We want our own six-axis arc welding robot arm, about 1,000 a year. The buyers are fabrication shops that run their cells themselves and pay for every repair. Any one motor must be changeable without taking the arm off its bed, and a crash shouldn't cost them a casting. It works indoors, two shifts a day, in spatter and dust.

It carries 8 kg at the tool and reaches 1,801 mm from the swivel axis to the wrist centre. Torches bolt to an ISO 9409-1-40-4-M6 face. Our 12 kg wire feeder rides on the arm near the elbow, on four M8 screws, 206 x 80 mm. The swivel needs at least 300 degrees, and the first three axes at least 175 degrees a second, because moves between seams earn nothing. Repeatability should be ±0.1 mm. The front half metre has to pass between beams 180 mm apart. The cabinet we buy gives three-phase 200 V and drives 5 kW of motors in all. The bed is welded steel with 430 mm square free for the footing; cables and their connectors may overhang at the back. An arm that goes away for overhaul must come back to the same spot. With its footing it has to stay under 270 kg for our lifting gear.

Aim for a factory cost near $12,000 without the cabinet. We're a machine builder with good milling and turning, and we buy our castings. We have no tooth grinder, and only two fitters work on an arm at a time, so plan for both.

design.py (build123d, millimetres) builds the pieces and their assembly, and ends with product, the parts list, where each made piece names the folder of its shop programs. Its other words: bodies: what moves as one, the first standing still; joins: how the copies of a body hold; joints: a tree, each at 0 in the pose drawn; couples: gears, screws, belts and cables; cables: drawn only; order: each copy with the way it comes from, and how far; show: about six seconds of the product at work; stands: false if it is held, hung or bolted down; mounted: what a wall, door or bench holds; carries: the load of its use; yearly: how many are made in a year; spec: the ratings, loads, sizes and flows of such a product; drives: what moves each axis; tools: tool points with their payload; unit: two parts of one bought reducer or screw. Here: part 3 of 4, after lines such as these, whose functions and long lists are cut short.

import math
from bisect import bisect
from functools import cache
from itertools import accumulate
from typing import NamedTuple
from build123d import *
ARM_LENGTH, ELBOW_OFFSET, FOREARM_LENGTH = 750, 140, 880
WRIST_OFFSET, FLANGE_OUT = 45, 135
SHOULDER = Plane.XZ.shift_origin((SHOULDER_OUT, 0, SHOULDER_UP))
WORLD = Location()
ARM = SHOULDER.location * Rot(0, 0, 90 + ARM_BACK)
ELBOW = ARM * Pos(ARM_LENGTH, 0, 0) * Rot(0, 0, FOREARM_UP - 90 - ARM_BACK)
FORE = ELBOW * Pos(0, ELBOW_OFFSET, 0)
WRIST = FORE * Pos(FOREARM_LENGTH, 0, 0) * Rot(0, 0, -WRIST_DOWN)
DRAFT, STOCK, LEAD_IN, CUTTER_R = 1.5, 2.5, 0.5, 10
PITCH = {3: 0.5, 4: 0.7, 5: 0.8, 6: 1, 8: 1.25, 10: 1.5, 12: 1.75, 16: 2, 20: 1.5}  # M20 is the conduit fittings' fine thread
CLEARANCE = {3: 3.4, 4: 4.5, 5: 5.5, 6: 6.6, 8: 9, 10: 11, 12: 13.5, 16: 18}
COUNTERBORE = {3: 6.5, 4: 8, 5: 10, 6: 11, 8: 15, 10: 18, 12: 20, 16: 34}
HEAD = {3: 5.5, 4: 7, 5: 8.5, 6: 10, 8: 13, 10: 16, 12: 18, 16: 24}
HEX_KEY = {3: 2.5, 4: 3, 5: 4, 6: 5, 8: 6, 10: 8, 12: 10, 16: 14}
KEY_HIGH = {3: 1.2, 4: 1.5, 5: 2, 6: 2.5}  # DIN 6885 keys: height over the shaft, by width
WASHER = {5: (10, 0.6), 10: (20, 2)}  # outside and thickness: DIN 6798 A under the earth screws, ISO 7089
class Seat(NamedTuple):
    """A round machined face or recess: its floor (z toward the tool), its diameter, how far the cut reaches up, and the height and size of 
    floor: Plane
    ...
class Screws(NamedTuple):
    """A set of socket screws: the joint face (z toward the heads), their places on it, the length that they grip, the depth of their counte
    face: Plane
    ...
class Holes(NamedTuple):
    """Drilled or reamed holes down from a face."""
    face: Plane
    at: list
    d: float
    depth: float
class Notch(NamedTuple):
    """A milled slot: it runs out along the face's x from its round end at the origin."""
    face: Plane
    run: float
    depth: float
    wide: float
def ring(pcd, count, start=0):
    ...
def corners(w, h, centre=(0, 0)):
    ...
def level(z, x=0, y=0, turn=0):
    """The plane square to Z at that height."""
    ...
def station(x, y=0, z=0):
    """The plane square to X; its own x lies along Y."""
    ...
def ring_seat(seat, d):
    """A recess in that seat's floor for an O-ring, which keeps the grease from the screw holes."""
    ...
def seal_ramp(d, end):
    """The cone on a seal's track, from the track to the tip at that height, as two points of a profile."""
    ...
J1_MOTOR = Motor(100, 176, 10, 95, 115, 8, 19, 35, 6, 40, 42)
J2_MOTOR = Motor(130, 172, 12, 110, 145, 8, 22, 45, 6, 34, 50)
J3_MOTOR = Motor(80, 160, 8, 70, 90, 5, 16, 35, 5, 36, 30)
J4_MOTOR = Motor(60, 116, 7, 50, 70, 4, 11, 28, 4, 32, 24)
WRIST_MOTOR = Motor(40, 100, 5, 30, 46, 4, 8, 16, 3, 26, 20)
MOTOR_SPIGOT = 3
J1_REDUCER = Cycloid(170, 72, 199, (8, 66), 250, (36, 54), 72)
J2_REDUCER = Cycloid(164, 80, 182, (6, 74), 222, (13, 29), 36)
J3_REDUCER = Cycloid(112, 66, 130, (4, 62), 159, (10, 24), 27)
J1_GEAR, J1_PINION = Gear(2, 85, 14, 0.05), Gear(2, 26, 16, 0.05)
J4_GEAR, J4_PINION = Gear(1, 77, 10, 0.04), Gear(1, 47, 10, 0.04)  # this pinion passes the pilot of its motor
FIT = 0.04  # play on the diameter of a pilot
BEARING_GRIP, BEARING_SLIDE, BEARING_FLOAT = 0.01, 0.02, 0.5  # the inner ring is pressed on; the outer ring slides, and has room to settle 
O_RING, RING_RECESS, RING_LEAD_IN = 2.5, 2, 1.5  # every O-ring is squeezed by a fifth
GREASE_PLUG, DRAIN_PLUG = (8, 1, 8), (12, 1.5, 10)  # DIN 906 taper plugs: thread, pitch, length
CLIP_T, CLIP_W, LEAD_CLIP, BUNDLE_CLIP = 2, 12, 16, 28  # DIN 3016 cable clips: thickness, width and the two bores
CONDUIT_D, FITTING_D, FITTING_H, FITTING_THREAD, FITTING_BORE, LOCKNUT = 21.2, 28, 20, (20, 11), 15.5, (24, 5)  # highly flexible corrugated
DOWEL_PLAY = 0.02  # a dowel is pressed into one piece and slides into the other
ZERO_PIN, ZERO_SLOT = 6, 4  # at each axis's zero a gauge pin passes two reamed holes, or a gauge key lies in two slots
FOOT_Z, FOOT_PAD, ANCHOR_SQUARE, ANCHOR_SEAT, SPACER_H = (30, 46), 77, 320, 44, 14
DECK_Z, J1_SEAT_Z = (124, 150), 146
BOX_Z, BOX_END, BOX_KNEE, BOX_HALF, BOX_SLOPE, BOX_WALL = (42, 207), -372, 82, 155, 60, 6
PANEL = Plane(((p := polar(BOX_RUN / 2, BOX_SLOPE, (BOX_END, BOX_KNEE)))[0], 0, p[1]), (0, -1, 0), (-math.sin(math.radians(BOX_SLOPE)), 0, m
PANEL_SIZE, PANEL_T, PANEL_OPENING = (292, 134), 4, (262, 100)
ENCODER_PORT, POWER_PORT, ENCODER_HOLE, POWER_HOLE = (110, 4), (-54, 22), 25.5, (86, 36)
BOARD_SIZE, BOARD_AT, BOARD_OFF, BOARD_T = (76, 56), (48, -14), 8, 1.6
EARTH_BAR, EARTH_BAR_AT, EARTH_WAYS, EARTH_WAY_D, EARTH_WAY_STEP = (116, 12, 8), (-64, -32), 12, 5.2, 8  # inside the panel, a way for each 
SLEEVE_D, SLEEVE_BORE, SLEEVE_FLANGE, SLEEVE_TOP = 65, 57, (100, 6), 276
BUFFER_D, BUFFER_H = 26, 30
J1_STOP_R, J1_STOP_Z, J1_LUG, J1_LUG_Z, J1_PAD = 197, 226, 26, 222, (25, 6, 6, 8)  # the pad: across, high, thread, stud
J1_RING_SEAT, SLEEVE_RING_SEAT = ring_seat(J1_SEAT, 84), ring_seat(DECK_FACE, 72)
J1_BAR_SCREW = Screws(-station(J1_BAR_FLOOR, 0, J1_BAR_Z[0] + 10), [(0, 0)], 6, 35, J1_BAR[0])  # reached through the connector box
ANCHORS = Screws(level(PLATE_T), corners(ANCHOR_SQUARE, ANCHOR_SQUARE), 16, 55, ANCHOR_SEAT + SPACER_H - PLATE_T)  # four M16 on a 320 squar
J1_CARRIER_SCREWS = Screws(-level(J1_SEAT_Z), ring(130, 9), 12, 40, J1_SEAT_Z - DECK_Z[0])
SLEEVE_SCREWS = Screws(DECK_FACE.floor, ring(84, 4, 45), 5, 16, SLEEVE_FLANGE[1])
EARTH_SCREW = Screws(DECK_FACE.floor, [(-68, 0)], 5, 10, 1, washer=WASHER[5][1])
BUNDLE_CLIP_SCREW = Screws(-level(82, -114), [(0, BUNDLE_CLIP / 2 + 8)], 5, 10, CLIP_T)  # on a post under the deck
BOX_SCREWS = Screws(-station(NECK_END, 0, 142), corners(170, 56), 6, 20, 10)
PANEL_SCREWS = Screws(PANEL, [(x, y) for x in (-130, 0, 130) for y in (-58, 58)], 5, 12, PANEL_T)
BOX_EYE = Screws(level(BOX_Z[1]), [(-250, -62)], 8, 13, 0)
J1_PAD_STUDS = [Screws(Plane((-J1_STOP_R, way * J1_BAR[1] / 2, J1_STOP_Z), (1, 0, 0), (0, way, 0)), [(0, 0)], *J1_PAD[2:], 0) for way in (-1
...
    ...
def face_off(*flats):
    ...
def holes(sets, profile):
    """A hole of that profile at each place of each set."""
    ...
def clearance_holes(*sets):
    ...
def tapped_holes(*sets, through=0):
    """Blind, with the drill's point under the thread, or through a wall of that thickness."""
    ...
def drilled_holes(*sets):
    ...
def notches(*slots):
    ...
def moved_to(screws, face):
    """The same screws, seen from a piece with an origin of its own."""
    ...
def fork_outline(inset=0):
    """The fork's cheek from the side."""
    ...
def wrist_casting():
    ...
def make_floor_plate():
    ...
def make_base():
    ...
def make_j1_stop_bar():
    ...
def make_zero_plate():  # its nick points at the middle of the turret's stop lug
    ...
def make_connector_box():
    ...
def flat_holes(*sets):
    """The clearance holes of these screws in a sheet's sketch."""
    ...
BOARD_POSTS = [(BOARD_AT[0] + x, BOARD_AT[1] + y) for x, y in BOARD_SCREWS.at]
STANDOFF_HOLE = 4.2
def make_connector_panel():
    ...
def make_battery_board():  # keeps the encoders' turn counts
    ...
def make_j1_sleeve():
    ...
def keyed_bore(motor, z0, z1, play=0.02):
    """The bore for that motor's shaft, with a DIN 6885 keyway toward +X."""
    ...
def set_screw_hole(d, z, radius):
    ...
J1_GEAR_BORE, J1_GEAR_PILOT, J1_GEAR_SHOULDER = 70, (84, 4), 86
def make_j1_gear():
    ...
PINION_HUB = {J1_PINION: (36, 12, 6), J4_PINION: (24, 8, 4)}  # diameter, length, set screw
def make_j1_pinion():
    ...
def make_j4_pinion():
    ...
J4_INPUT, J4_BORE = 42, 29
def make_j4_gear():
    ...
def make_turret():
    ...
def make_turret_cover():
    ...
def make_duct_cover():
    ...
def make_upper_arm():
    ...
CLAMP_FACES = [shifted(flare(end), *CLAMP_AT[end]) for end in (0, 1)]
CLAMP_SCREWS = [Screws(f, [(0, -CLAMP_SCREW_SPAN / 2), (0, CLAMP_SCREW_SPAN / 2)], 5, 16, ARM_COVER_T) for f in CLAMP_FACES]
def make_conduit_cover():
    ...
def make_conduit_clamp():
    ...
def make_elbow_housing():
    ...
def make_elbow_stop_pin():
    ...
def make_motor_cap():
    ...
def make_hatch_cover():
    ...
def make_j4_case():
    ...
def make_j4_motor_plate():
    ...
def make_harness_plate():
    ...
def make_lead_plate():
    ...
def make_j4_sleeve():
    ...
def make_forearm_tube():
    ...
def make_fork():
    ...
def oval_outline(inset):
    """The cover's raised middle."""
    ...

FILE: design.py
def oval_casting():
    """Two tiers, with a scallop for each screw in the lower one."""
    with BuildPart() as cover:
        add(prism(fork_outline(0.5), Plane.XY, OVAL_STEP, DRAFT, 3.5))
        add(prism(oval_outline(0), level(OVAL_STEP - 1), OVAL_H - OVAL_STEP + 1, 3, 4))
        room = prism(fork_outline(0.5 + OVAL_WALL), Plane.XY, OVAL_STEP - OVAL_WALL, DRAFT, 1)
        remove(room - [boss(13, OVAL_STEP + 1, -level(-1, *p)) for p in OVAL_PATTERN])
        remove(prism(oval_outline(OVAL_WALL), level(OVAL_STEP - OVAL_WALL - 1), OVAL_H - OVAL_STEP + 1, 3, 1.5))
        for x, y in OVAL_PATTERN:
            remove(prism(outline(corners(8, 16, (x, y + math.copysign(4, y))), 3.9), level(OVAL_RIM), OVAL_STEP - OVAL_RIM + 0.2, -DRAFT))
    return cover.part


def make_oval_cover():
    with BuildPart() as cover:
        add(oval_casting())
        clearance_holes(moved_to(OVAL_SCREWS[0], Plane.XY))
    return cover.part


J5_PLATE_AT, J5_SLOT = 4, 9
J5_PLATE_SEAT = Seat(level(-1), WRIST_MOTOR.pilot + FIT, J5_PLATE[2] + 2)
J5_PLATE_TAPS = moved_to(J5_MOTOR_SCREWS, level(J5_PLATE[2]))._replace(at=[(x, -y) for x, y in J5_MOTOR_SCREWS.at])

def make_j5_motor_plate():  # slides in its slots to tension the belt
    with BuildPart() as plate:
        with BuildSketch():
            with Locations((J5_PLATE_AT, 0)):
                RectangleRounded(*J5_PLATE[:2], 7)
            with Locations(J5_PLATE_SCREWS.at):
                SlotOverall(J5_SLOT, CLEARANCE[J5_PLATE_SCREWS.d], mode=Mode.SUBTRACT)
        extrude(amount=J5_PLATE[2])
        bore(J5_PLATE_SEAT)
        tapped_holes(J5_PLATE_TAPS, through=J5_PLATE[2])
    return plate.part


PULLEY_R, PULLEY_FLANGE, PULLEY_FLARE, PULLEY_SCREW = BELT_TEETH * BELT_PITCH / math.tau - 0.57, (43, 1), 0.5, 3
GROOVE_R, GROOVE_DEEP, GROOVE_FLARE, GROOVE_TIP = 1.55, 2.2, 6, 0.5  # HTD 5M: a round root, flared flanks and rounded tips clear the belt's tooth (R1.49, 2.06 high) and its fillets (R0.43)
GROOVE_CENTRE = PULLEY_R - GROOVE_DEEP + GROOVE_R


def make_pulley():  # one flared flange; the two pulleys face opposite ways and guide the belt between them
    flange, thick = PULLEY_FLANGE
    with BuildPart() as pulley:
        with BuildSketch():
            Circle(PULLEY_R)
            with PolarLocations(GROOVE_CENTRE, BELT_TEETH):
                add(hull(GROOVE_R, GROOVE_R + 2 * math.sin(math.radians(GROOVE_FLARE)), 2), mode=Mode.SUBTRACT)
            fillet([v for v in vertices() if math.hypot(v.X, v.Y) > PULLEY_R - 0.01], GROOVE_TIP)
        extrude(amount=PULLEY_W, dir=(0, 0, 1))
        add(turned([(0, 0), (flange / 2, 0), (flange / 2, thick - PULLEY_FLARE), (PULLEY_R + PULLEY_FLARE, thick), (0, thick)]))
        keyed_bore(WRIST_MOTOR, 0, PULLEY_W)
        set_screw_hole(PULLEY_SCREW, PULLEY_W / 2, PULLEY_R)
    return pulley.part


PIVOT_SHOULDER, PIVOT_JOURNAL = J5_SEAT_Z - WRIST_HALF, WRIST_BEARING[0] + BEARING_GRIP
PIVOT_PROFILE = [(PIVOT_FLANGE[0] / 2, -PIVOT_FLANGE[1]), (PIVOT_FLANGE[0] / 2, 0), (PIVOT_D / 2, 0), (PIVOT_D / 2, PIVOT_SHOULDER - 2), (PIVOT_D / 2 - LEAD_IN, PIVOT_SHOULDER - 1.5), (14, PIVOT_SHOULDER - 1.5), (14, PIVOT_SHOULDER),
                 (PIVOT_JOURNAL / 2, PIVOT_SHOULDER), (PIVOT_JOURNAL / 2, PIVOT_SHOULDER + WRIST_BEARING[2]), (PIVOT_JOURNAL / 2 - LEAD_IN, PIVOT_SHOULDER + WRIST_BEARING[2] + LEAD_IN)]


def make_wrist_pivot():
    r = PIVOT_BORE / 2
    with BuildPart() as pivot:
        add(turned([(r + 1, -PIVOT_FLANGE[1]), *PIVOT_PROFILE, (r, PIVOT_PROFILE[-1][1]), (r, 1 - PIVOT_FLANGE[1])]))
        clearance_holes(moved_to(PIVOT_SCREWS, -Plane.XY))
    return pivot.part


PIVOT_TIP, COIL_FLOOR = PIVOT_PROFILE[-1][1] - J5_SEAT_Z, COIL_Z["J6 power"] - COIL_CHAMBER / 2
DRUM_END = COIL_COLLAR[1] - COIL_FLOOR
DRUM_FOOT = [((COIL_DRUM[0] + COIL_GRIP) / 2 - LEAD_IN, PIVOT_TIP - COIL_SPIGOT), ((COIL_DRUM[0] + COIL_GRIP) / 2, PIVOT_TIP - COIL_SPIGOT + 1), ((COIL_DRUM[0] + COIL_GRIP) / 2, PIVOT_TIP),
             (COIL_SHANK / 2, PIVOT_TIP), (COIL_SHANK / 2, -DRUM_END), (COIL_COLLAR[0] / 2, -DRUM_END)]
DRUM_SLIT = Notch(level(DRUM_END, COIL_DRUM[1] / 2 - 3), 12, DRUM_END - COIL_FLOOR, COIL_SLIT)  # open at the end, so that the leads are laid in from the side
SLEEVE_SLIT = Notch(level(COIL_SLEEVE_Z[1], COIL_SLEEVE[1] / 2 - 4), 6, COIL_SLEEVE_Z[1] - COIL_FLOOR, COIL_SLIT)
SLEEVE_PROFILE = [(COIL_SLEEVE[0] / 2 - 0.1, COIL_SLEEVE_Z[1]), (COIL_SLEEVE[0] / 2 - 0.1, COIL_SLEEVE_Z[0] + 7), ((COIL_SLEEVE[0] + COIL_GRIP) / 2, COIL_SLEEVE_Z[0] + 6), ((COIL_SLEEVE[0] + COIL_GRIP) / 2, COIL_SLEEVE_Z[0])]


def make_coil_drum():
    r = COIL_DRUM[1] / 2
    with BuildPart() as drum:
        add(turned([(r, DRUM_FOOT[0][1]), *DRUM_FOOT, (COIL_COLLAR[0] / 2, DRUM_END), (r, DRUM_END)]))
        remove(*(tube(COIL_COLLAR[0] + 1, COIL_DRUM[0], z - COIL_CHAMBER / 2, z + COIL_CHAMBER / 2) for z in COIL_Z.values()))
        notches(DRUM_SLIT)
    return drum.part


def make_coil_sleeve():  # keeps the leads off the casting and the motor
    with BuildPart() as sleeve:
        add(turned([*SLEEVE_PROFILE, *((COIL_SLEEVE[1] / 2, z) for z in COIL_SLEEVE_Z)]))
        notches(SLEEVE_SLIT)
    return sleeve.part


def make_wrist_housing():
    outside, room = wrist_casting()
    with BuildPart() as wrist:
        add(outside)
        remove(room)
        face_off(WRIST_TOP_FACE)
        bore(*WRIST_SIDES, J5_HUB_SEAT, WRIST_BEARING_SEAT, WRIST_PASSAGE, RING_FACE, J6_SEAT)
        clearance_holes(J5_HUB_SCREWS)
        tapped_holes(J6_CASE_SCREWS, WRIST_CAP_SCREWS)
        drilled_holes(WRIST_ZERO)
        notches(RING_ZERO)
    return wrist.part


def make_wrist_cap():
    with BuildPart() as cap:
        with BuildSketch():
            w, h = WRIST_LID[0] / 2, WRIST_LID[1] / 2
            add(outline([(w, h, 12), (-w, h, 2), (-w, -h, 2), (w, -h, 12)]))
            flat_holes(WRIST_CAP_SCREWS)
        extrude(amount=COVER_T)
    return cap.part


J6_PLATE_TAPS = moved_to(J6_MOTOR_SCREWS, -Plane.XY)
J6_PLATE_HOLES = moved_to(J6_CASE_SCREWS, Plane.XY)._replace(grip=J6_PLATE_T)


def make_j6_motor_plate():
    r, bore_r = J6_FLANGE / 2, (WRIST_MOTOR.pilot + FIT) / 2
    with BuildPart() as plate:
        add(turned([(bore_r, 0), (r - LEAD_IN, 0), (r, LEAD_IN), (r, J6_PLATE_T), (bore_r, J6_PLATE_T)]))
        clearance_holes(J6_PLATE_HOLES)
        tapped_holes(J6_PLATE_TAPS, through=J6_PLATE_T)
    return plate.part


TOOL_SKIRT, TOOL_T = 2, FLANGE_OUT - J6_HUB_X
TOOL_THREADS = Screws(level(TOOL_T), ring(TOOL_PCD, 4, 45), 6, 8, 0)
TOOL_DOWEL = Holes(level(TOOL_T), [(TOOL_PCD / 2, 0)], 6, 7)
TOOL_HUB_DOWEL = Holes(-Plane.XY, HUB_DOWEL.at, HUB_DOWEL.d + DOWEL_PLAY, HUB_DOWEL.depth)
TOOL_ZERO = Notch(level(TOOL_T, 0, TOOL_D / 2 + 0.5, 90), 2, 4, ZERO_SLOT)
TOOL_BORE = 6


def make_tool_flange():  # ISO 9409-1-40-4-M6
    r, hub, recess, floor = TOOL_D / 2, (J6_HUB + FIT) / 2, TOOL_RECESS[0] / 2, TOOL_T - TOOL_RECESS[1]
    with BuildPart() as flange:
        add(turned([(TOOL_BORE / 2, 0), (hub, 0), (hub, -TOOL_SKIRT), (r, -TOOL_SKIRT), (r, TOOL_T - 1), (r - 1, TOOL_T), (recess + LEAD_IN, TOOL_T), (recess, TOOL_T - LEAD_IN), (recess, floor), (TOOL_BORE / 2, floor)]))
        clearance_holes(moved_to(TOOL_SCREWS, Plane.XY))
        tapped_holes(TOOL_THREADS, through=TOOL_T + TOOL_SKIRT)
        drilled_holes(TOOL_DOWEL, TOOL_HUB_DOWEL)
        notches(TOOL_ZERO)
    return flange.part


# ================================================================ bought pieces
def hexagon(flats):
    return outline(ring(flats / math.cos(math.radians(30)), 6))


def hex_socket(flats, top, depth):
    remove(prism(hexagon(flats), level(top), -depth))


@cache
def socket_screw(d, length):  # ISO 4762
    r, head, tip = d / 2, HEAD[d] / 2, min(0.12 * d, 0.6)
    with BuildPart() as screw:
        add(turned([(0, -length), (r - tip, -length), (r, tip - length), (r, 0), (head, 0), (head, 0.9 * d), (head - 0.09 * d, d), (0, d)]))
        hex_socket(HEX_KEY[d], d, 0.55 * d)
    return screw.part


def set_screw(d, length):  # ISO 4026
    with BuildPart() as screw:
        add(turned([(0, -length), (0.38 * d, -length), (d / 2, 0.12 * d - length), (d / 2, 0), (0, 0)]))
        hex_socket(d / 2, 0, 0.4 * length)
    return screw.part


def threads(*sets):
    """The tapped holes of these screws, for the list of a bought piece."""
    return [{"male": False, "d": s.d, "pitch": PITCH[s.d], "from": tuple(s.face.from_local_coords((*p, 0))), "to": tuple(s.face.from_local_coords((*p, -s.thread)))} for s in sets for p in s.at]


def plain_holes(*sets):
    holes(sets, lambda s: [(0, 0), (s.d / 2, 0), (s.d / 2, -s.thread), (0, -s.thread)])


def motor_section(m):
    """A square frame whose corners are scooped out for the flange screws."""
    with BuildSketch() as section_:
        RectangleRounded(m.frame, m.frame, 0.06 * m.frame)
        with Locations(ring(m.pcd + 0.3 * m.frame, 4, 45)):
            RectangleRounded(*[0.15 * m.frame * math.sqrt(2) + HEAD[m.screw] + 2] * 2, HEAD[m.screw] / 2 + 1, mode=Mode.SUBTRACT)
    return section_.sketch.face()


def rotor_room(m, play):
    """The rotor's outline: journal, magnets, journal and the stub that runs through the brake."""
    r, core, back = m.shaft / 2 + play, 0.24 * m.frame + 10 * play, m.brake + m.encoder - m.length
    return [(0, back - m.brake + 2 - play), (r, back - m.brake + 2 - play), (r, back + 6 - play), (core, back + 6 - play), (core, -m.flange - 4 + play), (r, -m.flange - 4 + play), (r, m.shaft_out + play), (0, m.shaft_out + play)]


def motor_stator(m):
    with BuildPart() as stator:
        add(prism(outline(corners(m.frame, m.frame), 0.1 * m.frame), Plane.XY, -m.flange))
        add(prism(motor_section(m), Plane.XY, m.brake + m.encoder - m.length))
        add(tube(m.pilot, 0, 0, MOTOR_SPIGOT))
        remove(turned(rotor_room(m, 0.05)))
        clearance_holes(Screws(-Plane.XY, ring(m.pcd, 4, 45), m.screw, 0, m.flange))
    return stator.part


def shaft_key(m, z0, z1):
    return block((0, m.shaft / 2 + KEY_HIGH[m.key]), (-m.key / 2, m.key / 2), (z0, z1))


SHAFT_SCREW = {J2_MOTOR: Screws(level(45), [(0, 0)], 6, 70, 55, 10), J3_MOTOR: Screws(level(35), [(0, 0)], 5, 60, 45), WRIST_MOTOR: Screws(level(16), [(0, 0)], 3, 8, 1.5)}


def motor_rotor(m):
    with BuildPart() as rotor:
        add(turned(rotor_room(m, 0)))
        add(shaft_key(m, 0.4 * m.shaft_out, m.shaft_out - 1))
        if m in SHAFT_SCREW:
            plain_holes(SHAFT_SCREW[m])
    return rotor.part


def motor_brake(m):
    with BuildPart() as brake:
        add(prism(motor_section(m), level(m.encoder - m.length), m.brake, 0))
        remove(turned(rotor_room(m, 0.05)))
    return brake.part


def motor_encoder(m):
    """The encoder's cap, with the motor's two keyed sockets on its +X side."""
    r, edge = 0.36 * m.frame, 0.05 * m.frame
    with BuildPart() as cap:
        add(turned([(0, -m.length), (r - edge, -m.length), (r, edge - m.length), (r, m.encoder - m.length), (0, m.encoder - m.length)]))
        add(prism(outline(corners(0.3 * m.frame, 0.44 * m.frame, (0.35 * m.frame, 0)), edge), level(m.encoder - m.length), -0.7 * m.encoder))
    return cap.part


def socket_of(m, side):
    """Where the power (1) or encoder (-1) lead leaves that motor, toward +X."""
    return m.frame / 2, side * 0.11 * m.frame, 0.65 * m.encoder - m.length


def main_bearing(c, play):
    """The carrier's outline, with the collar that its two angular contact bearings hold."""
    r, (z0, z1) = c.carrier / 2 + play, c.case_z
    return [(0, 0), (r, 0), (r, z0 + 12 - play), (r + 4, z0 + 12 - play), (r + 4, z1 - 12 + play), (r, z1 - 12 + play), (r, c.length + 10 * play), (0, c.length + 10 * play)]


def o_ring_at(c):
    return c.flange_z[1] + 6


def cycloid_case(c, screws, capped=False):
    with BuildPart() as case:
        add([tube(c.case, 0, *c.case_z), tube(c.flange, 0, *c.flange_z)])
        if capped:
            add(tube(c.carrier + 3, 0, c.case_z[1], c.length + 2))
            remove(*(tube(50, 0, c.length, c.length + 2, level(0, *p)) for p in ring(96, 4)))
        remove(turned(main_bearing(c, 0.05)), tube(c.case + 1, c.case - 1.6 * O_RING, o_ring_at(c) - 0.7 * O_RING, o_ring_at(c) + 0.7 * O_RING))
        clearance_holes(moved_to(screws, -level(c.flange_z[1])))
    return case.part


def cycloid_carrier(c, screws, hub=None, dowel=None):
    with BuildPart() as carrier:
        add(turned(main_bearing(c, 0)))
        remove(tube(c.input_bore, 0, 0, c.length))
        if hub:
            remove(tube(hub[0] + 0.1, 0, hub[1] - 0.05, c.length))
        if dowel:
            drilled_holes(moved_to(dowel, -Plane.XY))
        plain_holes(moved_to(screws, -Plane.XY))
    return carrier.part


def o_ring(bore_d):
    return Solid.make_torus((bore_d + O_RING) / 2, O_RING / 2)


CASE_RINGS = {axis: c.case - 1.6 * O_RING for axis, c in (("J1", J1_REDUCER), ("J2", J2_REDUCER), ("J3", J3_REDUCER))}
FACE_RINGS = {"J1": J1_RING_SEAT.d - 2 * O_RING, "Sleeve": SLEEVE_D, "J2": J2_RING_SEAT.d - 2 * O_RING, "J3": J3_RING_SEAT.d - 2 * O_RING, "J4": J4_RING, "J4 sleeve": J4_SLEEVE[0]}


J1_INPUT, J1_INPUT_TOP = (116, 50), J1_GEAR_Z - J1_SEAT_Z
J1_INPUT_TAPS = moved_to(J1_GEAR_SCREWS, level(J1_INPUT_TOP))


def j1_input():
    with BuildPart() as hub:
        add([tube(J1_INPUT[0], J1_GEAR_BORE, J1_INPUT[1], J1_INPUT_TOP), tube(J1_GEAR_PILOT[0], J1_GEAR_BORE, J1_INPUT_TOP, J1_INPUT_TOP + J1_GEAR_PILOT[1] - 0.5)])
        plain_holes(J1_INPUT_TAPS)
    return hub.part


SUN_D, SUN_W = {J2_MOTOR: 28, J3_MOTOR: 20}, 16  # over the teeth, which pass the lip seal without touching it


def input_gear(m, seal):
    """The reducer's input gear, in the motor's frame: a keyed sleeve that the lip seal runs on, its lead-in cone, a neck and the sun."""
    s, r, sun = SHAFT_SCREW[m], seal[0] / 2, SUN_D[m] / 2
    end, tip = m.shaft_out + s.grip + s.sunk, m.shaft_out + 12
    with BuildPart() as gear:
        add(turned([(0, 8), (r - 1, 8), (r, 10), *seal_ramp(seal[0], tip), (sun - 2, tip + 3), (sun - 2, end - SUN_W - 2), (sun, end - SUN_W), (sun, end - 1), (sun - 1, end), (0, end)]))
        keyed_bore(m, 0, m.shaft_out)
        clearance_holes(s)
    return gear.part


J4_RING_END, J4_INPUT_END = J4_CASE_X[1] + J4_RING_FLANGE[1], J4_OUTPUT_X - 14
J4_INPUT_TAPS = moved_to(J4_GEAR_SCREWS, -level(J4_GEAR_X + J4_GEAR_SCREWS.grip))
J4_OUTPUT_TAPS = [moved_to(s, level(J4_OUTPUT_X)) for s in (FOREARM_SCREWS, J4_SLEEVE_SCREWS)]
J4_SLEEVE_RING_SEAT = ring_seat(Seat(level(J4_OUTPUT_X), J4_OUTPUT, 0), J4_SLEEVE[0] + 7)  # under the sleeve's flange


def j4_bearing(play):
    """The output's journal, with the collar of its crossed roller bearing."""
    return wave_output(J4_BEARING[0], J4_CASE_X[1] + 1, J4_RING_END + 1, play, (J4_BEARING[1] - J4_BEARING[0]) / 2)


def j4_ring():
    with BuildPart() as part:
        add([tube(J4_RING, J4_INPUT + 0.1, J4_SEAT_X, J4_CASE_X[1]), tube(J4_RING_FLANGE[0], J4_INPUT + 0.1, J4_CASE_X[1], J4_RING_END)])
        remove(j4_bearing(0.05))
        clearance_holes(J4_RING_SCREWS._replace(face=level(J4_CASE_X[1]), at=J4_RING_SCREWS.at + J4_THROUGH_SCREWS.at))
    return part.part


def j4_output():
    with BuildPart() as part:
        add([j4_bearing(0), tube(J4_OUTPUT, 0, J4_RING_END + 0.5, J4_OUTPUT_X)])
        remove(tube(J4_SLEEVE[0] + FIT, 0, J4_CASE_X[1], J4_OUTPUT_X), tube(J4_INPUT + 0.1, 0, J4_CASE_X[1], J4_INPUT_END + 0.05))
        bore(J4_SLEEVE_RING_SEAT)
        plain_holes(*J4_OUTPUT_TAPS)
    return part.part


def j4_input():
    with BuildPart() as part:
        add(tube(J4_INPUT, J4_BORE, J4_GEAR_X + J4_GEAR_SCREWS.grip, J4_INPUT_END))
        plain_holes(J4_INPUT_TAPS)
    return part.part


def wave_output(d, z0, z1, play=0, collar=4):
    """The output of a strain wave unit, with the collar of its crossed roller bearing."""
    r, mid = d / 2 + play, (z0 + z1) / 2
    return turned([(0, z0 - play), (r, z0 - play), (r, mid - play), (r + collar, mid - play), (r + collar, mid + 3 + play), (r, mid + 3 + play), (r, z1 + play), (0, z1 + play)])


def j5_wave(play=0):
    return turned([(0, 48 - play), (20 + play, 48 - play), (20 + play, 55 + play), (WRIST_MOTOR.shaft / 2 + play, 55 + play), (WRIST_MOTOR.shaft / 2 + play, PULLEY_Z + PULLEY_W), (0, PULLEY_Z + PULLEY_W)])


def j5_case():
    with BuildPart() as part:
        add([tube(J5_BODY, 0, FORK_BOSS, J5_SEAT_Z), tube(J5_FLANGE, 0, J5_SEAT_Z, FORK_HALF)])
        remove(wave_output(J5_HUB, J5_HUB_Z, 47.9, 0.05), j5_wave(0.05))
        clearance_holes(moved_to(J5_CASE_SCREWS, level(J5_SEAT_Z)))
    return part.part


def j5_output():
    with BuildPart() as part:
        add(wave_output(J5_HUB, J5_HUB_Z, 47.9))
        plain_holes(J5_HUB_SCREWS)
    return part.part


def j5_input():
    with BuildPart() as part:
        add([j5_wave(), shaft_key(WRIST_MOTOR, PULLEY_Z + 1, PULLEY_Z + PULLEY_W - 1)])
    return part.part


J6_FLANGE_X, J6_OUTPUT = J6_PLATE_X + J6_PLATE_T, (38, J6_HUB_X - 13, J6_HUB_X - 2.4)
J6_OUTPUT_TAPS = moved_to(TOOL_SCREWS, level(J6_HUB_X))


def j6_case():
    with BuildPart() as part:
        add([tube(J6_FLANGE, 34.5, J6_FLANGE_X, WRIST_RING_X[1]), tube(J6_BODY, 34.5, WRIST_RING_X[1], J6_HUB_X - TOOL_SKIRT - 0.5)])
        remove(wave_output(*J6_OUTPUT, 0.05))
        clearance_holes(moved_to(J6_CASE_SCREWS, level(J6_PLATE_X)))
    return part.part


def j6_output():
    with BuildPart() as part:
        add([wave_output(*J6_OUTPUT), tube(J6_HUB, 0, J6_OUTPUT[2], J6_HUB_X)])
        remove(tube(8, 0, J6_OUTPUT[1], J6_OUTPUT[1] + 4))
        plain_holes(J6_OUTPUT_TAPS)
        drilled_holes(moved_to(HUB_DOWEL, level(J6_HUB_X)))
    return part.part


def j6_input():
    s = SHAFT_SCREW[WRIST_MOTOR]
    with BuildPart() as part:
        add(tube(34, 0, J6_PLATE_T + 0.5, WRIST_MOTOR.shaft_out + s.grip))
        keyed_bore(WRIST_MOTOR, 0, WRIST_MOTOR.shaft_out)
        clearance_holes(s)
    return part.part


def bearing_rings(bore_d, outside, width, ball=0):  # the balls, which hold a sliding outer ring, are drawn as one ring or left out
    race = bore_d + 0.32 * (outside - bore_d)
    inner, outer = tube(race, bore_d, 0, width), tube(outside, race + 0.4, 0, width)
    track = lambda play: Solid.make_torus(race / 2, ball / 2 + play, level(width / 2))
    return (inner.fuse(track(0)), outer.cut(track(0.05))) if ball else (inner, outer)


def lip_seal(bore_d, outside, width):  # DIN 3760: the rubber case is 0.2 over its seat; the lip is drawn as it lies on the shaft
    r0, r1 = bore_d / 2, outside / 2 + 0.1
    return turned([(r1, 0), (r1, width), (r1 - 1.5, width), (r1 - 1.5, 1.5), (r0 + 2.5, 1.5), (r0 + 1.5, width - 1), (r0, width - 1), (r0, width - 2), (r0 + 1, 0)])


def belt():  # its 82 teeth are left off
    inner = PULLEY_R
    with BuildPart() as part:
        with BuildSketch():
            SlotCenterToCenter(BELT_SPAN, 2 * (inner + 1.7))
            SlotCenterToCenter(BELT_SPAN, 2 * inner, mode=Mode.SUBTRACT)
        extrude(amount=BELT_W)
    return part.part


def buffer():
    r, hole, seat = BUFFER_D / 2, CLEARANCE[8] / 2, COUNTERBORE[8] / 2
    return turned([(hole, 0), (r, 0), (r, BUFFER_H - 3), (r - 3, BUFFER_H), (seat, BUFFER_H), (seat, 8), (hole, 8)])


def pin_buffer():  # it is stretched over its pin
    r, bore_r, high = BUFFER_D / 2, J3_PIN_NECK[0] / 2, J3_PIN_NECK[1]
    return turned([(bore_r + 1, 0), (r, 0), (r, high - 1), (r - 1, high), (bore_r - 0.2, high), (bore_r - 0.2, 1.2)])


def stop_pad(d, high, thread, stud):
    return turned([(0, -stud), (thread / 2, -stud), (thread / 2, 0), (d / 2, 0), (d / 2, high - 2), (d / 2 - 2, high), (0, high)])


def dowel_pin(d, length):  # ISO 2338
    r, tip = d / 2, d / 10
    return turned([(0, 0), (r - tip, 0), (r, tip), (r, length - tip), (r - tip, length), (0, length)])


def eye_bolt(d, shank):  # DIN 580
    with BuildPart() as eye:
        add(turned([(0, -shank), (d / 2, -shank), (d / 2, 0), (1.25 * d, 0), (1.25 * d, 0.5 * d), (0.6 * d, 0.9 * d), (0, 0.9 * d)]))
        add(Solid.make_torus(1.75 * d, 0.5 * d, Plane.XZ.shift_origin((0, 0, 2.35 * d))))
    return eye.part


def plug_size(host):
    return DRAIN_PLUG if host == "Base" else GREASE_PLUG


def grease_plug(d, pitch, length):  # DIN 906; its taper thread seals and is drawn straight
    return set_screw(d, length)


def cable_clip(bore_d):
    """A rubber-lined clip; its screw stands on the origin and the cables run along Y."""
    r, (x, _, z) = bore_d / 2, in_clip(bore_d)
    with BuildPart() as clip:
        with BuildSketch(Plane.XZ):
            with Locations((x, z)):
                Circle(r + CLIP_T - 0.1)
            add(outline([(-CLIP_W / 2, 0), (x, 0), (x, CLIP_T), (-CLIP_W / 2, CLIP_T)]))
            with Locations((x, z)):
                Circle(r, mode=Mode.SUBTRACT)
        extrude(amount=CLIP_W / 2, both=True)
        clearance_holes(BUNDLE_CLIP_SCREW._replace(face=Plane.XY, at=[(0, 0)]))
    return clip.part


def in_clip(bore_d, along=0, up=0):
    """A place in a clip's bore."""
    return bore_d / 2 + 8 + along, 0, bore_d / 2 + CLIP_T + up


FITTING_FLOOR = 4


def conduit_fitting():  # its locking ring catches in the conduit's corrugation; both are drawn smooth
    r, (thread, long), flats = FITTING_D / 2, FITTING_THREAD, LOCKNUT[0]
    with BuildPart() as fitting:
        add([tube(thread, 0, -long, 0), prism(hexagon(flats), Plane.XY, FITTING_FLOOR), turned([(0, FITTING_FLOOR), (r, FITTING_FLOOR), (r, FITTING_H - 1), (r - 1, FITTING_H), (0, FITTING_H)])])
        remove(tube(FITTING_BORE, 0, -long, FITTING_FLOOR), tube(CONDUIT_D, 0, FITTING_FLOOR, FITTING_H))
    return fitting.part


def locknut():
    with BuildPart() as nut:
        add(prism(hexagon(LOCKNUT[0]), Plane.XY, -LOCKNUT[1]))
        remove(tube(FITTING_THREAD[0], 0, -LOCKNUT[1], 0))
    return nut.part


GROMMET_LENGTH, GROMMET_HEAD = 8, 3
PIVOT_LEADS = {name: (0, math.copysign(3, WRIST_LEADS[name][0]), *COIL_LEAD) for name in COIL_Z}


def grommet(hole, leads, sheet=0):  # its bores are drawn as they lie on the leads
    """A slit rubber plug that is squeezed in its hole and so grips each lead; a lip catches behind a sheet."""
    r = hole / 2 + 0.3
    lip = [(r + 0.7, -sheet - 1), (r + 0.7, -sheet), (r, -sheet)] if sheet else [(r, 1 - GROMMET_LENGTH)]
    with BuildPart() as plug:
        add(turned([(0, -GROMMET_LENGTH), (r - 1, -GROMMET_LENGTH), *lip, (r, 0), (r + 1.5, 0), (r + 1.5, GROMMET_HEAD - 1), (r + 0.5, GROMMET_HEAD), (0, GROMMET_HEAD)]))
        with BuildSketch(level(GROMMET_HEAD)):
            for x, y, d, *wide in leads.values():
                with Locations((x, y)):
                    SlotOverall(*wide, d) if wide else Circle(d / 2)
        extrude(amount=-GROMMET_HEAD - GROMMET_LENGTH, mode=Mode.SUBTRACT)
    return plug.part


def inline_plug(name):  # both halves, mated, are one solid
    r, half = J6_PLUG_D[name] / 2, J6_PLUG_LONG / 2
    return turned([(0, -half), (r - 2, -half), (r, 5 - half), (r, half - 5), (r - 2, half), (0, half)], Plane.XZ)


def earth_lug():
    with BuildPart() as lug:
        add([tube(10, CLEARANCE[5], 0, 1), block((-14, -4), (-2.5, 2.5), (0, 1)), block((-22, -12), (-3, 3), (0.5, 7))])
    return lug.part


def earth_way(k):
    """Where that way lies along the earth bar."""
    return (k - (EARTH_WAYS - 1) / 2) * EARTH_WAY_STEP


def earth_bar():  # its clamping screws, in the side that looks down, are drawn as their heads
    long, wide, high = EARTH_BAR
    with BuildPart() as bar:
        add(block((-long / 2, long / 2), (-wide / 2, wide / 2), (0, high)))
        add([tube(6, 0, -1, 3, Plane((earth_way(k), wide / 2, high / 2), z_dir=(0, 1, 0))) for k in range(EARTH_WAYS)])
        remove(*(tube(EARTH_WAY_D, 0, 1, high, level(0, earth_way(k))) for k in range(EARTH_WAYS)))
        clearance_holes(moved_to(EARTH_BAR_SCREWS, Plane.XY))
    return bar.part

SOCKET_H, SOCKET_FLANGE, HOOD, INSERT = 24, (113, 43), (93, 43), (84, 34)


def socket_holes(screws, port):
    clearance_holes(moved_to(screws, level(0, -port[0], -port[1])))


def power_socket():
    with BuildPart() as part:
        add([prism(outline(corners(*SOCKET_FLANGE), 4), Plane.XY, POWER_SCREWS.grip), prism(outline(corners(HOOD[0], HOOD[1] - 2), 5), Plane.XY, SOCKET_H), prism(outline(corners(*INSERT), 3), Plane.XY, -16)])
        remove(prism(outline(corners(*INSERT), 3), level(SOCKET_H), -12))
        socket_holes(POWER_SCREWS, POWER_PORT)
    return part.part


def power_plug():
    with BuildPart() as part:
        add([prism(outline(corners(*HOOD), 6), level(SOCKET_H), 48, 2, 4), prism(outline(corners(*INSERT), 3), level(SOCKET_H), -12)])
        add(tube(34, 0, 15, 50, Plane((0, 0, SOCKET_H + 24), z_dir=(0, -1, 0))))
    return part.part


def encoder_socket():
    with BuildPart() as part:
        add([prism(outline(corners(31, 31), 3), Plane.XY, ENCODER_SCREWS.grip), tube(ENCODER_HOLE - 0.5, 0, -16, 16)])
        remove(tube(18, 0, 6, 16))
        socket_holes(ENCODER_SCREWS, ENCODER_PORT)
    return part.part


def encoder_plug():
    with BuildPart() as part:
        add([tube(18, 0, 6, 17), turned([(0, 16), (15, 16), (15, 40), (11, 46), (0, 46)])])
        add(turned([(0, 0), (13, 0), (13, 60), (11, 64), (9, 112), (0, 112)], Plane((0, 0, 31), z_dir=(0, -1, 0))))
    return part.part


# ================================================================ places
FLIP = Rot(180, 0, 0)
PANEL_TOP = Pos(PANEL.z_dir * PANEL_T)
J1_AXIS, J2_AXIS, J3_AXIS = Pos(0, 0, J1_SEAT_Z), SHOULDER.offset(J2_SEAT_Z).location, ELBOW * Pos(0, 0, J3_SEAT_Z)
J2_CASE, J3_CASE = ARM * Pos(0, 0, J2_SEAT_Z), ARM * Pos(ARM_LENGTH, 0, J3_SEAT_Z)
J4_AXIS, J5_AXIS, J6_AXIS = FORE * station(0).location, FORE * BEND.location, WRIST * TWIST.location
MOTORS = {
    "J1": (J1_MOTOR, J1_MOTOR_FACE.location * Rot(0, 0, 90) * FLIP),
    "J2": (J2_MOTOR, SHOULDER.offset(J2_MOTOR_Z).location * Rot(0, 0, 180)),
    "J3": (J3_MOTOR, ELBOW * Pos(0, 0, J3_MOTOR_Z) * Rot(0, 0, 90)),
    "J4": (J4_MOTOR, FORE * J4_MOTOR_FACE.location),
    "J5": (WRIST_MOTOR, FORE * Pos(J5_MOTOR_X, 0, FORK_HALF) * Rot(0, 0, 180)),
    "J6": (WRIST_MOTOR, J6_AXIS * Pos(0, 0, J6_PLATE_X) * Rot(0, 0, 180)),
}
J1_MESH = J1_MOTOR_FACE.location * Rot(0, 0, 180 / J1_PINION.teeth)
J1_ROTOR, J1_PINION_AT = J1_MESH * FLIP, J1_MESH * Pos(0, 0, J1_GEAR_Z - 1 - TURRET_DECK)
J1_GEAR_AT = Rot(0, 0, J1_MOTOR_ANGLE) * Pos(0, 0, J1_GEAR_Z)
J4_PINION_AT = J4_AXIS * Pos(-J4_OFFSET, 0, J4_GEAR_X)
J5_ROTOR = FORE * Pos(J5_MOTOR_X, 0, FORK_HALF)
PULLEYS = [FORE * Pos(J5_MOTOR_X, 0, PULLEY_Z + 2 * PULLEY_FLANGE[1] + BELT_W + BELT_PLAY) * FLIP, J5_AXIS * Pos(0, 0, PULLEY_Z)]
BUNDLE_CLIP_AT = BUNDLE_CLIP_SCREW.face.location * Pos(BUNDLE_CLIP_SCREW.at[0]) * Rot(0, 0, -90)
LEAD_CLIPS = [LEAD_CLIP_SCREWS.face.location * Pos(p) * Rot(0, 0, turn) for p, turn in zip(LEAD_CLIP_SCREWS.at, (180, -90))]
PLUG_CLIPS = {name: FORE * PLUG_CLIP_SCREWS.face.location * Pos(p) * Rot(0, 0, turn) for name, p, turn in zip(J6_PLUG_D, PLUG_CLIP_SCREWS.at, (90, -90))}
J6_PLUGS = {name: clip * Pos(in_clip(J6_PLUG_D[name])) for name, clip in PLUG_CLIPS.items()}
EARTH_LUGS = {body: frame * s.face.location * Pos(s.at[0]) * Rot(0, 0, turn) for body, s, frame, turn in (
    ("base", EARTH_SCREW, WORLD, 0), ("turret", TURRET_EARTH_SCREW, WORLD, 20), ("elbow", ELBOW_EARTH_SCREW, ELBOW, 90), ("forearm", FORK_EARTH_SCREW, FORE, 0))}
GROMMETS = [J4_AXIS * Pos(0, 0, HARNESS_X) * FLIP, FORE * LEAD_PLATE_SCREWS.face.offset(HARNESS_T).location]
PIVOT_BACK = -J5_SEAT_Z - PIVOT_FLANGE[1]
COIL_SLITS = [WRIST * Rot(0, 0, COIL_START + turn) for turn in (27, -20)]  # the leads leave the drum before their first turn, and the sleeve after their last
GREASE_PORTS = {  # each port's face and place
    host: [frame * s.face.location * Pos(p) for frame, s in sets for p in s.at] for host, sets in (
        ("Base", [(WORLD, J1_DRAIN)]), ("Turret", [(WORLD, J1_GREASE), (WORLD, J2_VENT)]), ("Arm", [(ARM, s) for s in ARM_GREASE]), ("Elbow", [(ELBOW, J3_VENT), (FORE, J4_GREASE)]))}
DOWELS = {  # the holes that they are pressed into by half their length, their frame, the length, the piece that has the holes and its body
    "Foot dowel": (FOOT_DOWELS, WORLD, 24, "Floor plate", "base"),
    "J3 dowel": (J3_DOWEL, ELBOW, 16, "J3 reducer carrier", "elbow"),
    "Dowel": (J4_DOWEL_HOLES, ELBOW, 16, "Elbow housing", "elbow"),
    "J4 plate dowel": (J4_PLATE_DOWELS, FORE, 12, "J4 case", "elbow"),
    "Fork dowel": (FORK_DOWEL, FORE, 12, "Fork", "forearm"),
    "Flange dowel": (HUB_DOWEL, WRIST, 8, "J6 reducer output", "flange"),
}
SET_SCREWS = {  # the hub's place, the screw's height on it, the shaft, the screw's size and length
    "J1 set screw": ([J1_PINION_AT], J1_PINION.width + PINION_HUB[J1_PINION][1] / 2, J1_MOTOR.shaft, 6, 8),
    "J4 set screw": ([J4_PINION_AT], J4_PINION.width + PINION_HUB[J4_PINION][1] / 2, J4_MOTOR.shaft, 4, 6),
    "Pulley set screw": (PULLEYS, PULLEY_W / 2, WRIST_MOTOR.shaft, PULLEY_SCREW, 10),
}
SCREW_SETS = {  # the screws, their frame and their body
    "Anchor bolt": (ANCHORS, WORLD, "base"),
    "J1 carrier screw": (J1_CARRIER_SCREWS, WORLD, "base"),
    "J1 sleeve screw": (SLEEVE_SCREWS, WORLD, "base"),
    "Earth screw": (EARTH_SCREW, WORLD, "base"),
    "Bundle clip screw": (BUNDLE_CLIP_SCREW, WORLD, "base"),
    "Stop bar screw": (J1_BAR_SCREW, WORLD, "base"),
    "Earth bar screw": (EARTH_BAR_SCREWS, WORLD, "base"),
    "Box screw": (BOX_SCREWS, WORLD, "base"),
    "Panel screw": (PANEL_SCREWS, WORLD, "base"),
    "Power socket screw": (POWER_SCREWS, PANEL_TOP, "base"),
    "Encoder socket screw": (ENCODER_SCREWS, PANEL_TOP, "base"),
    "Board screw": (BOARD_SCREWS, WORLD, "base"),
    "Zero plate screw": (ZERO_PLATE_SCREWS, WORLD, "base"),
    "J1 case screw": (J1_CASE_SCREWS, WORLD, "turret"),
    "J1 motor screw": (J1_MOTOR_SCREWS, WORLD, "turret"),
    "J1 gear screw": (J1_GEAR_SCREWS, Rot(0, 0, J1_MOTOR_ANGLE), "J1 input"),
    "Lead clip screw": (LEAD_CLIP_SCREWS, WORLD, "turret"),
    "J2 carrier screw": (J2_CARRIER_SCREWS, WORLD, "turret"),
    "J2 motor screw": (J2_MOTOR_SCREWS, WORLD, "turret"),
    "Turret cover screw": (TURRET_COVER_SCREWS, WORLD, "turret"),
    "J2 buffer screw": (J2_BUFFER_SCREW, WORLD, "turret"),
    "Duct cover screw": (DUCT_COVER_SCREWS, WORLD, "turret"),
    "Turret earth screw": (TURRET_EARTH_SCREW, WORLD, "turret"),
    "J2 shaft screw": (SHAFT_SCREW[J2_MOTOR], MOTORS["J2"][1], "J2 rotor"),
    "J2 case screw": (J2_CASE_SCREWS, ARM, "upper arm"),
    "J3 case screw": (J3_CASE_SCREWS, ARM, "upper arm"),
    "Conduit cover screw": (ARM_COVER_SCREWS, ARM, "upper arm"),
    "Lower clamp screw": (CLAMP_SCREWS[0], ARM, "upper arm"),
    "Upper clamp screw": (CLAMP_SCREWS[1], ARM, "upper arm"),
    "J3 carrier screw": (J3_CARRIER_SCREWS, ELBOW, "elbow"),
    "J3 motor screw": (J3_MOTOR_SCREWS, ELBOW, "elbow"),
    "J3 shaft screw": (SHAFT_SCREW[J3_MOTOR], MOTORS["J3"][1], "J3 rotor"),
    "Cap screw": (CAP_SCREWS, ELBOW, "elbow"),
    "Hatch screw": (HATCH_SCREWS, ELBOW, "elbow"),
    "Elbow earth screw": (ELBOW_EARTH_SCREW, ELBOW, "elbow"),
    "J4 case screw": (J4_CASE_SCREWS, ELBOW, "elbow"),
    "J4 through screw": (J4_THROUGH_SCREWS, ELBOW, "elbow"),
    "J4 ring screw": (J4_RING_SCREWS, FORE, "elbow"),
    "J4 plate screw": (J4_PLATE_SCREWS, FORE, "elbow"),
    "Harness screw": (HARNESS_SCREWS, FORE, "elbow"),
    "J4 motor screw": (J4_MOTOR_SCREWS, FORE, "elbow"),
    "J4 gear screw": (J4_GEAR_SCREWS, FORE, "J4 input"),
    "J4 sleeve screw": (J4_SLEEVE_SCREWS, FORE, "forearm"),
    "Forearm screw": (FOREARM_SCREWS, FORE, "forearm"),
    "Fork screw": (FORK_SCREWS, FORE, "forearm"),
    "Lead plate screw": (LEAD_PLATE_SCREWS, FORE, "forearm"),
    "Plug clip screw": (PLUG_CLIP_SCREWS, FORE, "forearm"),
    "Fork earth screw": (FORK_EARTH_SCREW, FORE, "forearm"),
    "J5 case screw": (J5_CASE_SCREWS, FORE, "forearm"),
    "Pivot screw": (PIVOT_SCREWS, FORE, "forearm"),
    "J5 plate screw": (J5_PLATE_SCREWS, FORE, "forearm"),
    "J5 motor screw": (J5_MOTOR_SCREWS, FORE, "forearm"),
    "Belt cover screw": (OVAL_SCREWS[0], FORE, "forearm"),
    "Cable cover screw": (OVAL_SCREWS[1], FORE, "forearm"),
    "J5 hub screw": (J5_HUB_SCREWS, WRIST, "wrist"),
    "J6 case screw": (J6_CASE_SCREWS, WRIST, "wrist"),
    "J6 motor screw": (J6_MOTOR_SCREWS, WRIST, "wrist"),
    "Wrist cap screw": (WRIST_CAP_SCREWS, WRIST, "wrist"),
    "J6 shaft screw": (SHAFT_SCREW[WRIST_MOTOR], MOTORS["J6"][1], "J6 rotor"),
    "Tool flange screw": (TOOL_SCREWS, WRIST, "flange"),
}
EARTH_SCREWS = ["Earth screw", "Turret earth screw", "Elbow earth screw", "Fork earth screw"]


def on_face(face, at, lift=0):
    return [face.location * Pos(*p, lift) for p in at]


def screws(name):
    s, frame, _ = SCREW_SETS[name]
    return [frame * p * socket_screw(s.d, s.length) for p in on_face(s.face, s.at, s.grip + s.washer)]


def washers(name):
    s, frame, _ = SCREW_SETS[name]
    return [frame * p * tube(WASHER[s.d][0], s.d + 0.5, 0, s.washer) for p in on_face(s.face, s.at, s.grip)]


def dowels(name):
    h, frame, length, *_ = DOWELS[name]
    return [frame * p * dowel_pin(h.d, length) for p in on_face(h.face, h.at, -length / 2)]


def grease_plugs(host):
    return [port * grease_plug(*plug_size(host)) for port in GREASE_PORTS[host]]


def set_screws(name):
    hubs, z, shaft, d, length = SET_SCREWS[name]
    return [hub * Pos(-shaft / 2 - length, 0, z) * Rot(0, -90, 0) * set_screw(d, length) for hub in hubs]


if __name__ == "__main__":
    gear_bearing, wrist_bearing = bearing_rings(*GEAR_BEARING, 5), bearing_rings(*WRIST_BEARING)
    clamp, oval, pulley, stop_pin = make_conduit_clamp(), make_oval_cover(), make_pulley(), make_elbow_stop_pin()
    panel, fitting = PANEL_TOP * PANEL.location, conduit_fitting()
    assembly = Compound(children=[
        WORLD * make_floor_plate(),  # Floor plate-1
        WORLD * make_base(),  # Base-1
        *dowels("Foot dowel"),  # Foot dowel
        *grease_plugs("Base"),  # Base grease plug
        ZERO_PLATE_SCREWS.face.location * make_zero_plate(),  # Zero plate-1
        *[Pos(*p, ANCHOR_SEAT) * tube(30, 17, 0, SPACER_H) for p in ANCHORS.at],  # Anchor spacer
        WORLD * make_connector_box(),  # Connector box-1
        PANEL.location * make_connector_panel(),  # Connector panel-1
        *[p * FLIP * tube(STANDOFF_HOLE, 3, 0, BOARD_OFF + PANEL_T) for p in on_face(PANEL, BOARD_POSTS, PANEL_T)],  # Board standoff
        BOARD_SCREWS.face.location * make_battery_board(),  # Battery board-1
        EARTH_BAR_SCREWS.face.location * earth_bar(),  # Earth bar-1
        panel * Pos(POWER_PORT) * power_socket(),  # Power socket-1
        panel * Pos(POWER_PORT) * power_plug(),  # Power plug-1
        panel * Pos(ENCODER_PORT) * encoder_socket(),  # Encoder socket-1
        panel * Pos(ENCODER_PORT) * encoder_plug(),  # Encoder plug-1
        Pos(*BOX_EYE.at[0], BOX_Z[1]) * Rot(0, 0, 30) * eye_bolt(BOX_EYE.d, BOX_EYE.length),  # Cable eye-1
        Pos(0, 0, DECK_Z[0]) * make_j1_sleeve(),  # J1 sleeve-1
        SLEEVE_RING_SEAT.floor.offset(RING_RECESS / 2).location * o_ring(FACE_RINGS["Sleeve"]),  # Sleeve face ring-1
        *[p * earth_lug() for p in EARTH_LUGS.values()],  # Earth lug
        BUNDLE_CLIP_AT * cable_clip(BUNDLE_CLIP),  # Bundle clip-1
        WORLD * make_j1_stop_bar(),  # J1 stop bar-1
        *[s.face.location * stop_pad(*J1_PAD) for s in J1_PAD_STUDS],  # J1 stop pad
        J1_AXIS * cycloid_carrier(J1_REDUCER, J1_CARRIER_SCREWS, J1_INPUT),  # J1 reducer carrier-1
        J1_AXIS * cycloid_case(J1_REDUCER, J1_CASE_SCREWS),  # J1 reducer case-1
        J1_AXIS * Rot(0, 0, J1_MOTOR_ANGLE) * j1_input(),  # J1 reducer input-1
        J1_AXIS * Pos(0, 0, o_ring_at(J1_REDUCER)) * o_ring(CASE_RINGS["J1"]),  # J1 O-ring-1
        J1_RING_SEAT.floor.offset(RING_RECESS / 2).location * o_ring(FACE_RINGS["J1"]),  # J1 face ring-1
        J1_GEAR_AT * make_j1_gear(),  # J1 gear-1
        J1_PINION_AT * make_j1_pinion(),  # J1 pinion-1
        Pos(0, 0, GEAR_ROOF) * gear_bearing[0],  # Gear bearing inner ring-1
        Pos(0, 0, GEAR_ROOF) * gear_bearing[1],  # Gear bearing outer ring-1
        SLEEVE_SEAL_SEAT.floor.location * lip_seal(*SLEEVE_SEAL),  # J1 lip seal-1
        WORLD * make_turret(),  # Turret-1
        *[p * cable_clip(LEAD_CLIP) for p in LEAD_CLIPS],  # Lead clip
        Pos(0, 0, TUB_TOP) * make_turret_cover(),  # Turret cover-1
        *[Pos(*p, TUB_TOP + COVER_T) * fitting for p in TURRET_FITTINGS],  # Turret fitting
        *[Pos(*p, TUB_TOP) * locknut() for p in TURRET_FITTINGS],  # Locknut
        DUCT_COVER_SCREWS.face.location * make_duct_cover(),  # Duct cover-1
        Pos(*J2_BUFFER_AT, TUB_TOP + COVER_T) * buffer(),  # Stop buffer-1
        J2_PAD_STUD.face.location * stop_pad(*J2_PAD),  # J2 stop pad-1
        Pos(*TURRET_EYE_AT, EYE_POST_TOP) * eye_bolt(TURRET_EYE.d, TURRET_EYE.length),  # Lifting eye-1
        *grease_plugs("Turret"),  # Turret grease plug
        J2_AXIS * cycloid_carrier(J2_REDUCER, J2_CARRIER_SCREWS),  # J2 reducer carrier-1
        J2_CASE * cycloid_case(J2_REDUCER, J2_CASE_SCREWS, capped=True),  # J2 reducer case-1
        MOTORS["J2"][1] * input_gear(J2_MOTOR, J2_SEAL),  # J2 reducer input-1
        J2_CASE * Pos(0, 0, o_ring_at(J2_REDUCER)) * o_ring(CASE_RINGS["J2"]),  # J2 O-ring-1
        J2_RING_SEAT.floor.offset(RING_RECESS / 2).location * o_ring(FACE_RINGS["J2"]),  # J2 face ring-1
        J2_SEAL_SEAT.floor.location * lip_seal(*J2_SEAL),  # J2 lip seal-1
        ARM * make_upper_arm(),  # Upper arm-1
        *grease_plugs("Arm"),  # Arm grease plug
        ARM * make_conduit_cover(),  # Conduit cover-1
        *[ARM * f.location * clamp for f in CLAMP_FACES],  # Conduit clamp
        J3_AXIS * cycloid_carrier(J3_REDUCER, J3_CARRIER_SCREWS, dowel=J3_DOWEL),  # J3 reducer carrier-1
        J3_CASE * cycloid_case(J3_REDUCER, J3_CASE_SCREWS),  # J3 reducer case-1
        MOTORS["J3"][1] * input_gear(J3_MOTOR, J3_SEAL),  # J3 reducer input-1

        J3_CASE * Pos(0, 0, o_ring_at(J3_REDUCER)) * o_ring(CASE_RINGS["J3"]),  # J3 O-ring-1
        ELBOW * J3_RING_SEAT.floor.offset(RING_RECESS / 2).location * o_ring(FACE_RINGS["J3"]),  # J3 face ring-1
        ELBOW * J3_SEAL_SEAT.floor.location * lip_seal(*J3_SEAL),  # J3 lip seal-1
        ELBOW * make_elbow_housing(),  # Elbow housing-1
        ELBOW * CAP_FACE.floor.location * make_motor_cap(),  # Motor cap-1
        ELBOW * HATCH_SCREWS.face.location * make_hatch_cover(),  # Hatch cover-1
        *[ELBOW * p * fitting for p in on_face(FITTING_STUDS.face, FITTING_STUDS.at)],  # Elbow fitting
        *grease_plugs("Elbow"),  # Elbow grease plug
        *[ELBOW * s.floor.location * stop_pin for s in J3_PIN_SEATS],  # Elbow stop pin
        *[ELBOW * s.floor.offset(J3_PIN_COLLAR[1]).location * pin_buffer() for s in J3_PIN_SEATS],  # Elbow buffer
        *dowels("J3 dowel"),  # J3 dowel
        *dowels("Dowel"),  # Dowel
        FORE * make_j4_case(),  # J4 case-1
        J4_AXIS * Pos(0, 0, J4_CASE_X[0] - J4_PLATE_T) * make_j4_motor_plate(),  # J4 motor plate-1
        *dowels("J4 plate dowel"),  # J4 plate dowel
        J4_AXIS * Pos(0, 0, J4_CASE_X[0] - J4_SEAL[2]) * lip_seal(*J4_SEAL),  # J4 lip seal-1
        *[J4_AXIS * Pos(*p, HARNESS_X + HARNESS_T) * tube(8, 4.3, 0, HARNESS_OFF) for p in HARNESS_SCREWS.at],  # Harness spacer
        J4_AXIS * Pos(0, 0, HARNESS_X) * make_harness_plate(),  # Harness plate-1
        *[p * grommet(HARNESS_HOLE, WRIST_LEADS, HARNESS_T) for p in GROMMETS],  # Harness grommet
        FORE * J4_RING_SEAT.floor.offset(RING_RECESS / 2).location * o_ring(FACE_RINGS["J4"]),  # J4 face ring-1
        J4_AXIS * J4_SLEEVE_RING_SEAT.floor.offset(RING_RECESS / 2).location * o_ring(FACE_RINGS["J4 sleeve"]),  # J4 sleeve face ring-1
        J4_AXIS * j4_ring(),  # J4 reducer ring-1
        J4_AXIS * j4_output(),  # J4 reducer output-1
        J4_AXIS * j4_input(),  # J4 reducer input-1
        J4_AXIS * Pos(0, 0, J4_GEAR_X) * make_j4_gear(),  # J4 gear-1
        J4_PINION_AT * make_j4_pinion(),  # J4 pinion-1
        J4_AXIS * Pos(0, 0, J4_OUTPUT_X) * FLIP * make_j4_sleeve(),  # J4 sleeve-1
        FORE * make_forearm_tube(),  # Forearm tube-1
        FORE * make_fork(),  # Fork-1
        *dowels("Fork dowel"),  # Fork dowel
        FORE * LEAD_PLATE_SCREWS.face.location * make_lead_plate(),  # Lead plate-1
        PLUG_CLIPS["J6 power"] * cable_clip(J6_PLUG_D["J6 power"]),  # Plug clip-1
        J6_PLUGS["J6 power"] * inline_plug("J6 power"),  # J6 plug-1
        PLUG_CLIPS["J6 encoder"] * cable_clip(J6_PLUG_D["J6 encoder"]),  # Encoder plug clip-1
        J6_PLUGS["J6 encoder"] * inline_plug("J6 encoder"),  # J6 encoder plug-1
        *[FORE * s.face.location * oval for s in OVAL_SCREWS],  # Oval cover
        J5_ROTOR * make_j5_motor_plate(),  # J5 motor plate-1
        *[p * pulley for p in PULLEYS],  # Pulley
        FORE * Pos(J5_MOTOR_X + BELT_SPAN / 2, 0, PULLEY_Z + PULLEY_FLANGE[1] + BELT_PLAY / 2) * belt(),  # Toothed belt-1
        J5_AXIS * j5_case(),  # J5 reducer case-1
        WRIST * j5_output(),  # J5 reducer output-1
        J5_AXIS * j5_input(),  # J5 reducer input-1
        J5_AXIS * Pos(0, 0, -J5_SEAT_Z) * make_wrist_pivot(),  # Wrist pivot-1
        J5_AXIS * Pos(0, 0, PIVOT_BACK) * FLIP * grommet(PIVOT_BORE, PIVOT_LEADS),  # Pivot grommet-1
        COIL_SLITS[0] * make_coil_drum(),  # Coil drum-1
        COIL_SLITS[1] * make_coil_sleeve(),  # Coil sleeve-1
        WRIST * Pos(0, 0, -WRIST_HALF) * wrist_bearing[0],  # Wrist bearing inner ring-1
        WRIST * Pos(0, 0, -WRIST_HALF) * wrist_bearing[1],  # Wrist bearing outer ring-1
        WRIST * make_wrist_housing(),  # Wrist housing-1
        WRIST * WRIST_CAP_SCREWS.face.location * make_wrist_cap(),  # Wrist cap-1
        J6_AXIS * Pos(0, 0, J6_PLATE_X) * make_j6_motor_plate(),  # J6 motor plate-1
        J6_AXIS * j6_case(),  # J6 reducer case-1
        J6_AXIS * j6_output(),  # J6 reducer output-1
        MOTORS["J6"][1] * j6_input(),  # J6 reducer input-1
        J6_AXIS * Pos(0, 0, J6_HUB_X) * make_tool_flange(),  # Tool flange-1
        *dowels("Flange dowel"),  # Flange dowel
        MOTORS["J1"][1] * motor_stator(J1_MOTOR),  # J1 motor stator-1
        J1_ROTOR * motor_rotor(J1_MOTOR),  # J1 motor rotor-1
        MOTORS["J1"][1] * motor_brake(J1_MOTOR),  # J1 motor brake-1
        MOTORS["J1"][1] * motor_encoder(J1_MOTOR),  # J1 motor encoder-1
        MOTORS["J2"][1] * motor_stator(J2_MOTOR),  # J2 motor stator-1
        MOTORS["J2"][1] * motor_rotor(J2_MOTOR),  # J2 motor rotor-1
        MOTORS["J2"][1] * motor_brake(J2_MOTOR),  # J2 motor brake-1
        MOTORS["J2"][1] * motor_encoder(J2_MOTOR),  # J2 motor encoder-1
        MOTORS["J3"][1] * motor_stator(J3_MOTOR),  # J3 motor stator-1
        MOTORS["J3"][1] * motor_rotor(J3_MOTOR),  # J3 motor rotor-1
        MOTORS["J3"][1] * motor_brake(J3_MOTOR),  # J3 motor brake-1
        MOTORS["J3"][1] * motor_encoder(J3_MOTOR),  # J3 motor encoder-1
        MOTORS["J4"][1] * motor_stator(J4_MOTOR),  # J4 motor stator-1
        MOTORS["J4"][1] * motor_rotor(J4_MOTOR),  # J4 motor rotor-1
        MOTORS["J4"][1] * motor_brake(J4_MOTOR),  # J4 motor brake-1
        MOTORS["J4"][1] * motor_encoder(J4_MOTOR),  # J4 motor encoder-1
        MOTORS["J5"][1] * motor_stator(WRIST_MOTOR),  # J5 motor stator-1
        J5_ROTOR * motor_rotor(WRIST_MOTOR),  # J5 motor rotor-1
        MOTORS["J5"][1] * motor_brake(WRIST_MOTOR),  # J5 motor brake-1
        MOTORS["J5"][1] * motor_encoder(WRIST_MOTOR),  # J5 motor encoder-1
        MOTORS["J6"][1] * motor_stator(WRIST_MOTOR),  # J6 motor stator-1
        MOTORS["J6"][1] * motor_rotor(WRIST_MOTOR),  # J6 motor rotor-1
        MOTORS["J6"][1] * motor_brake(WRIST_MOTOR),  # J6 motor brake-1
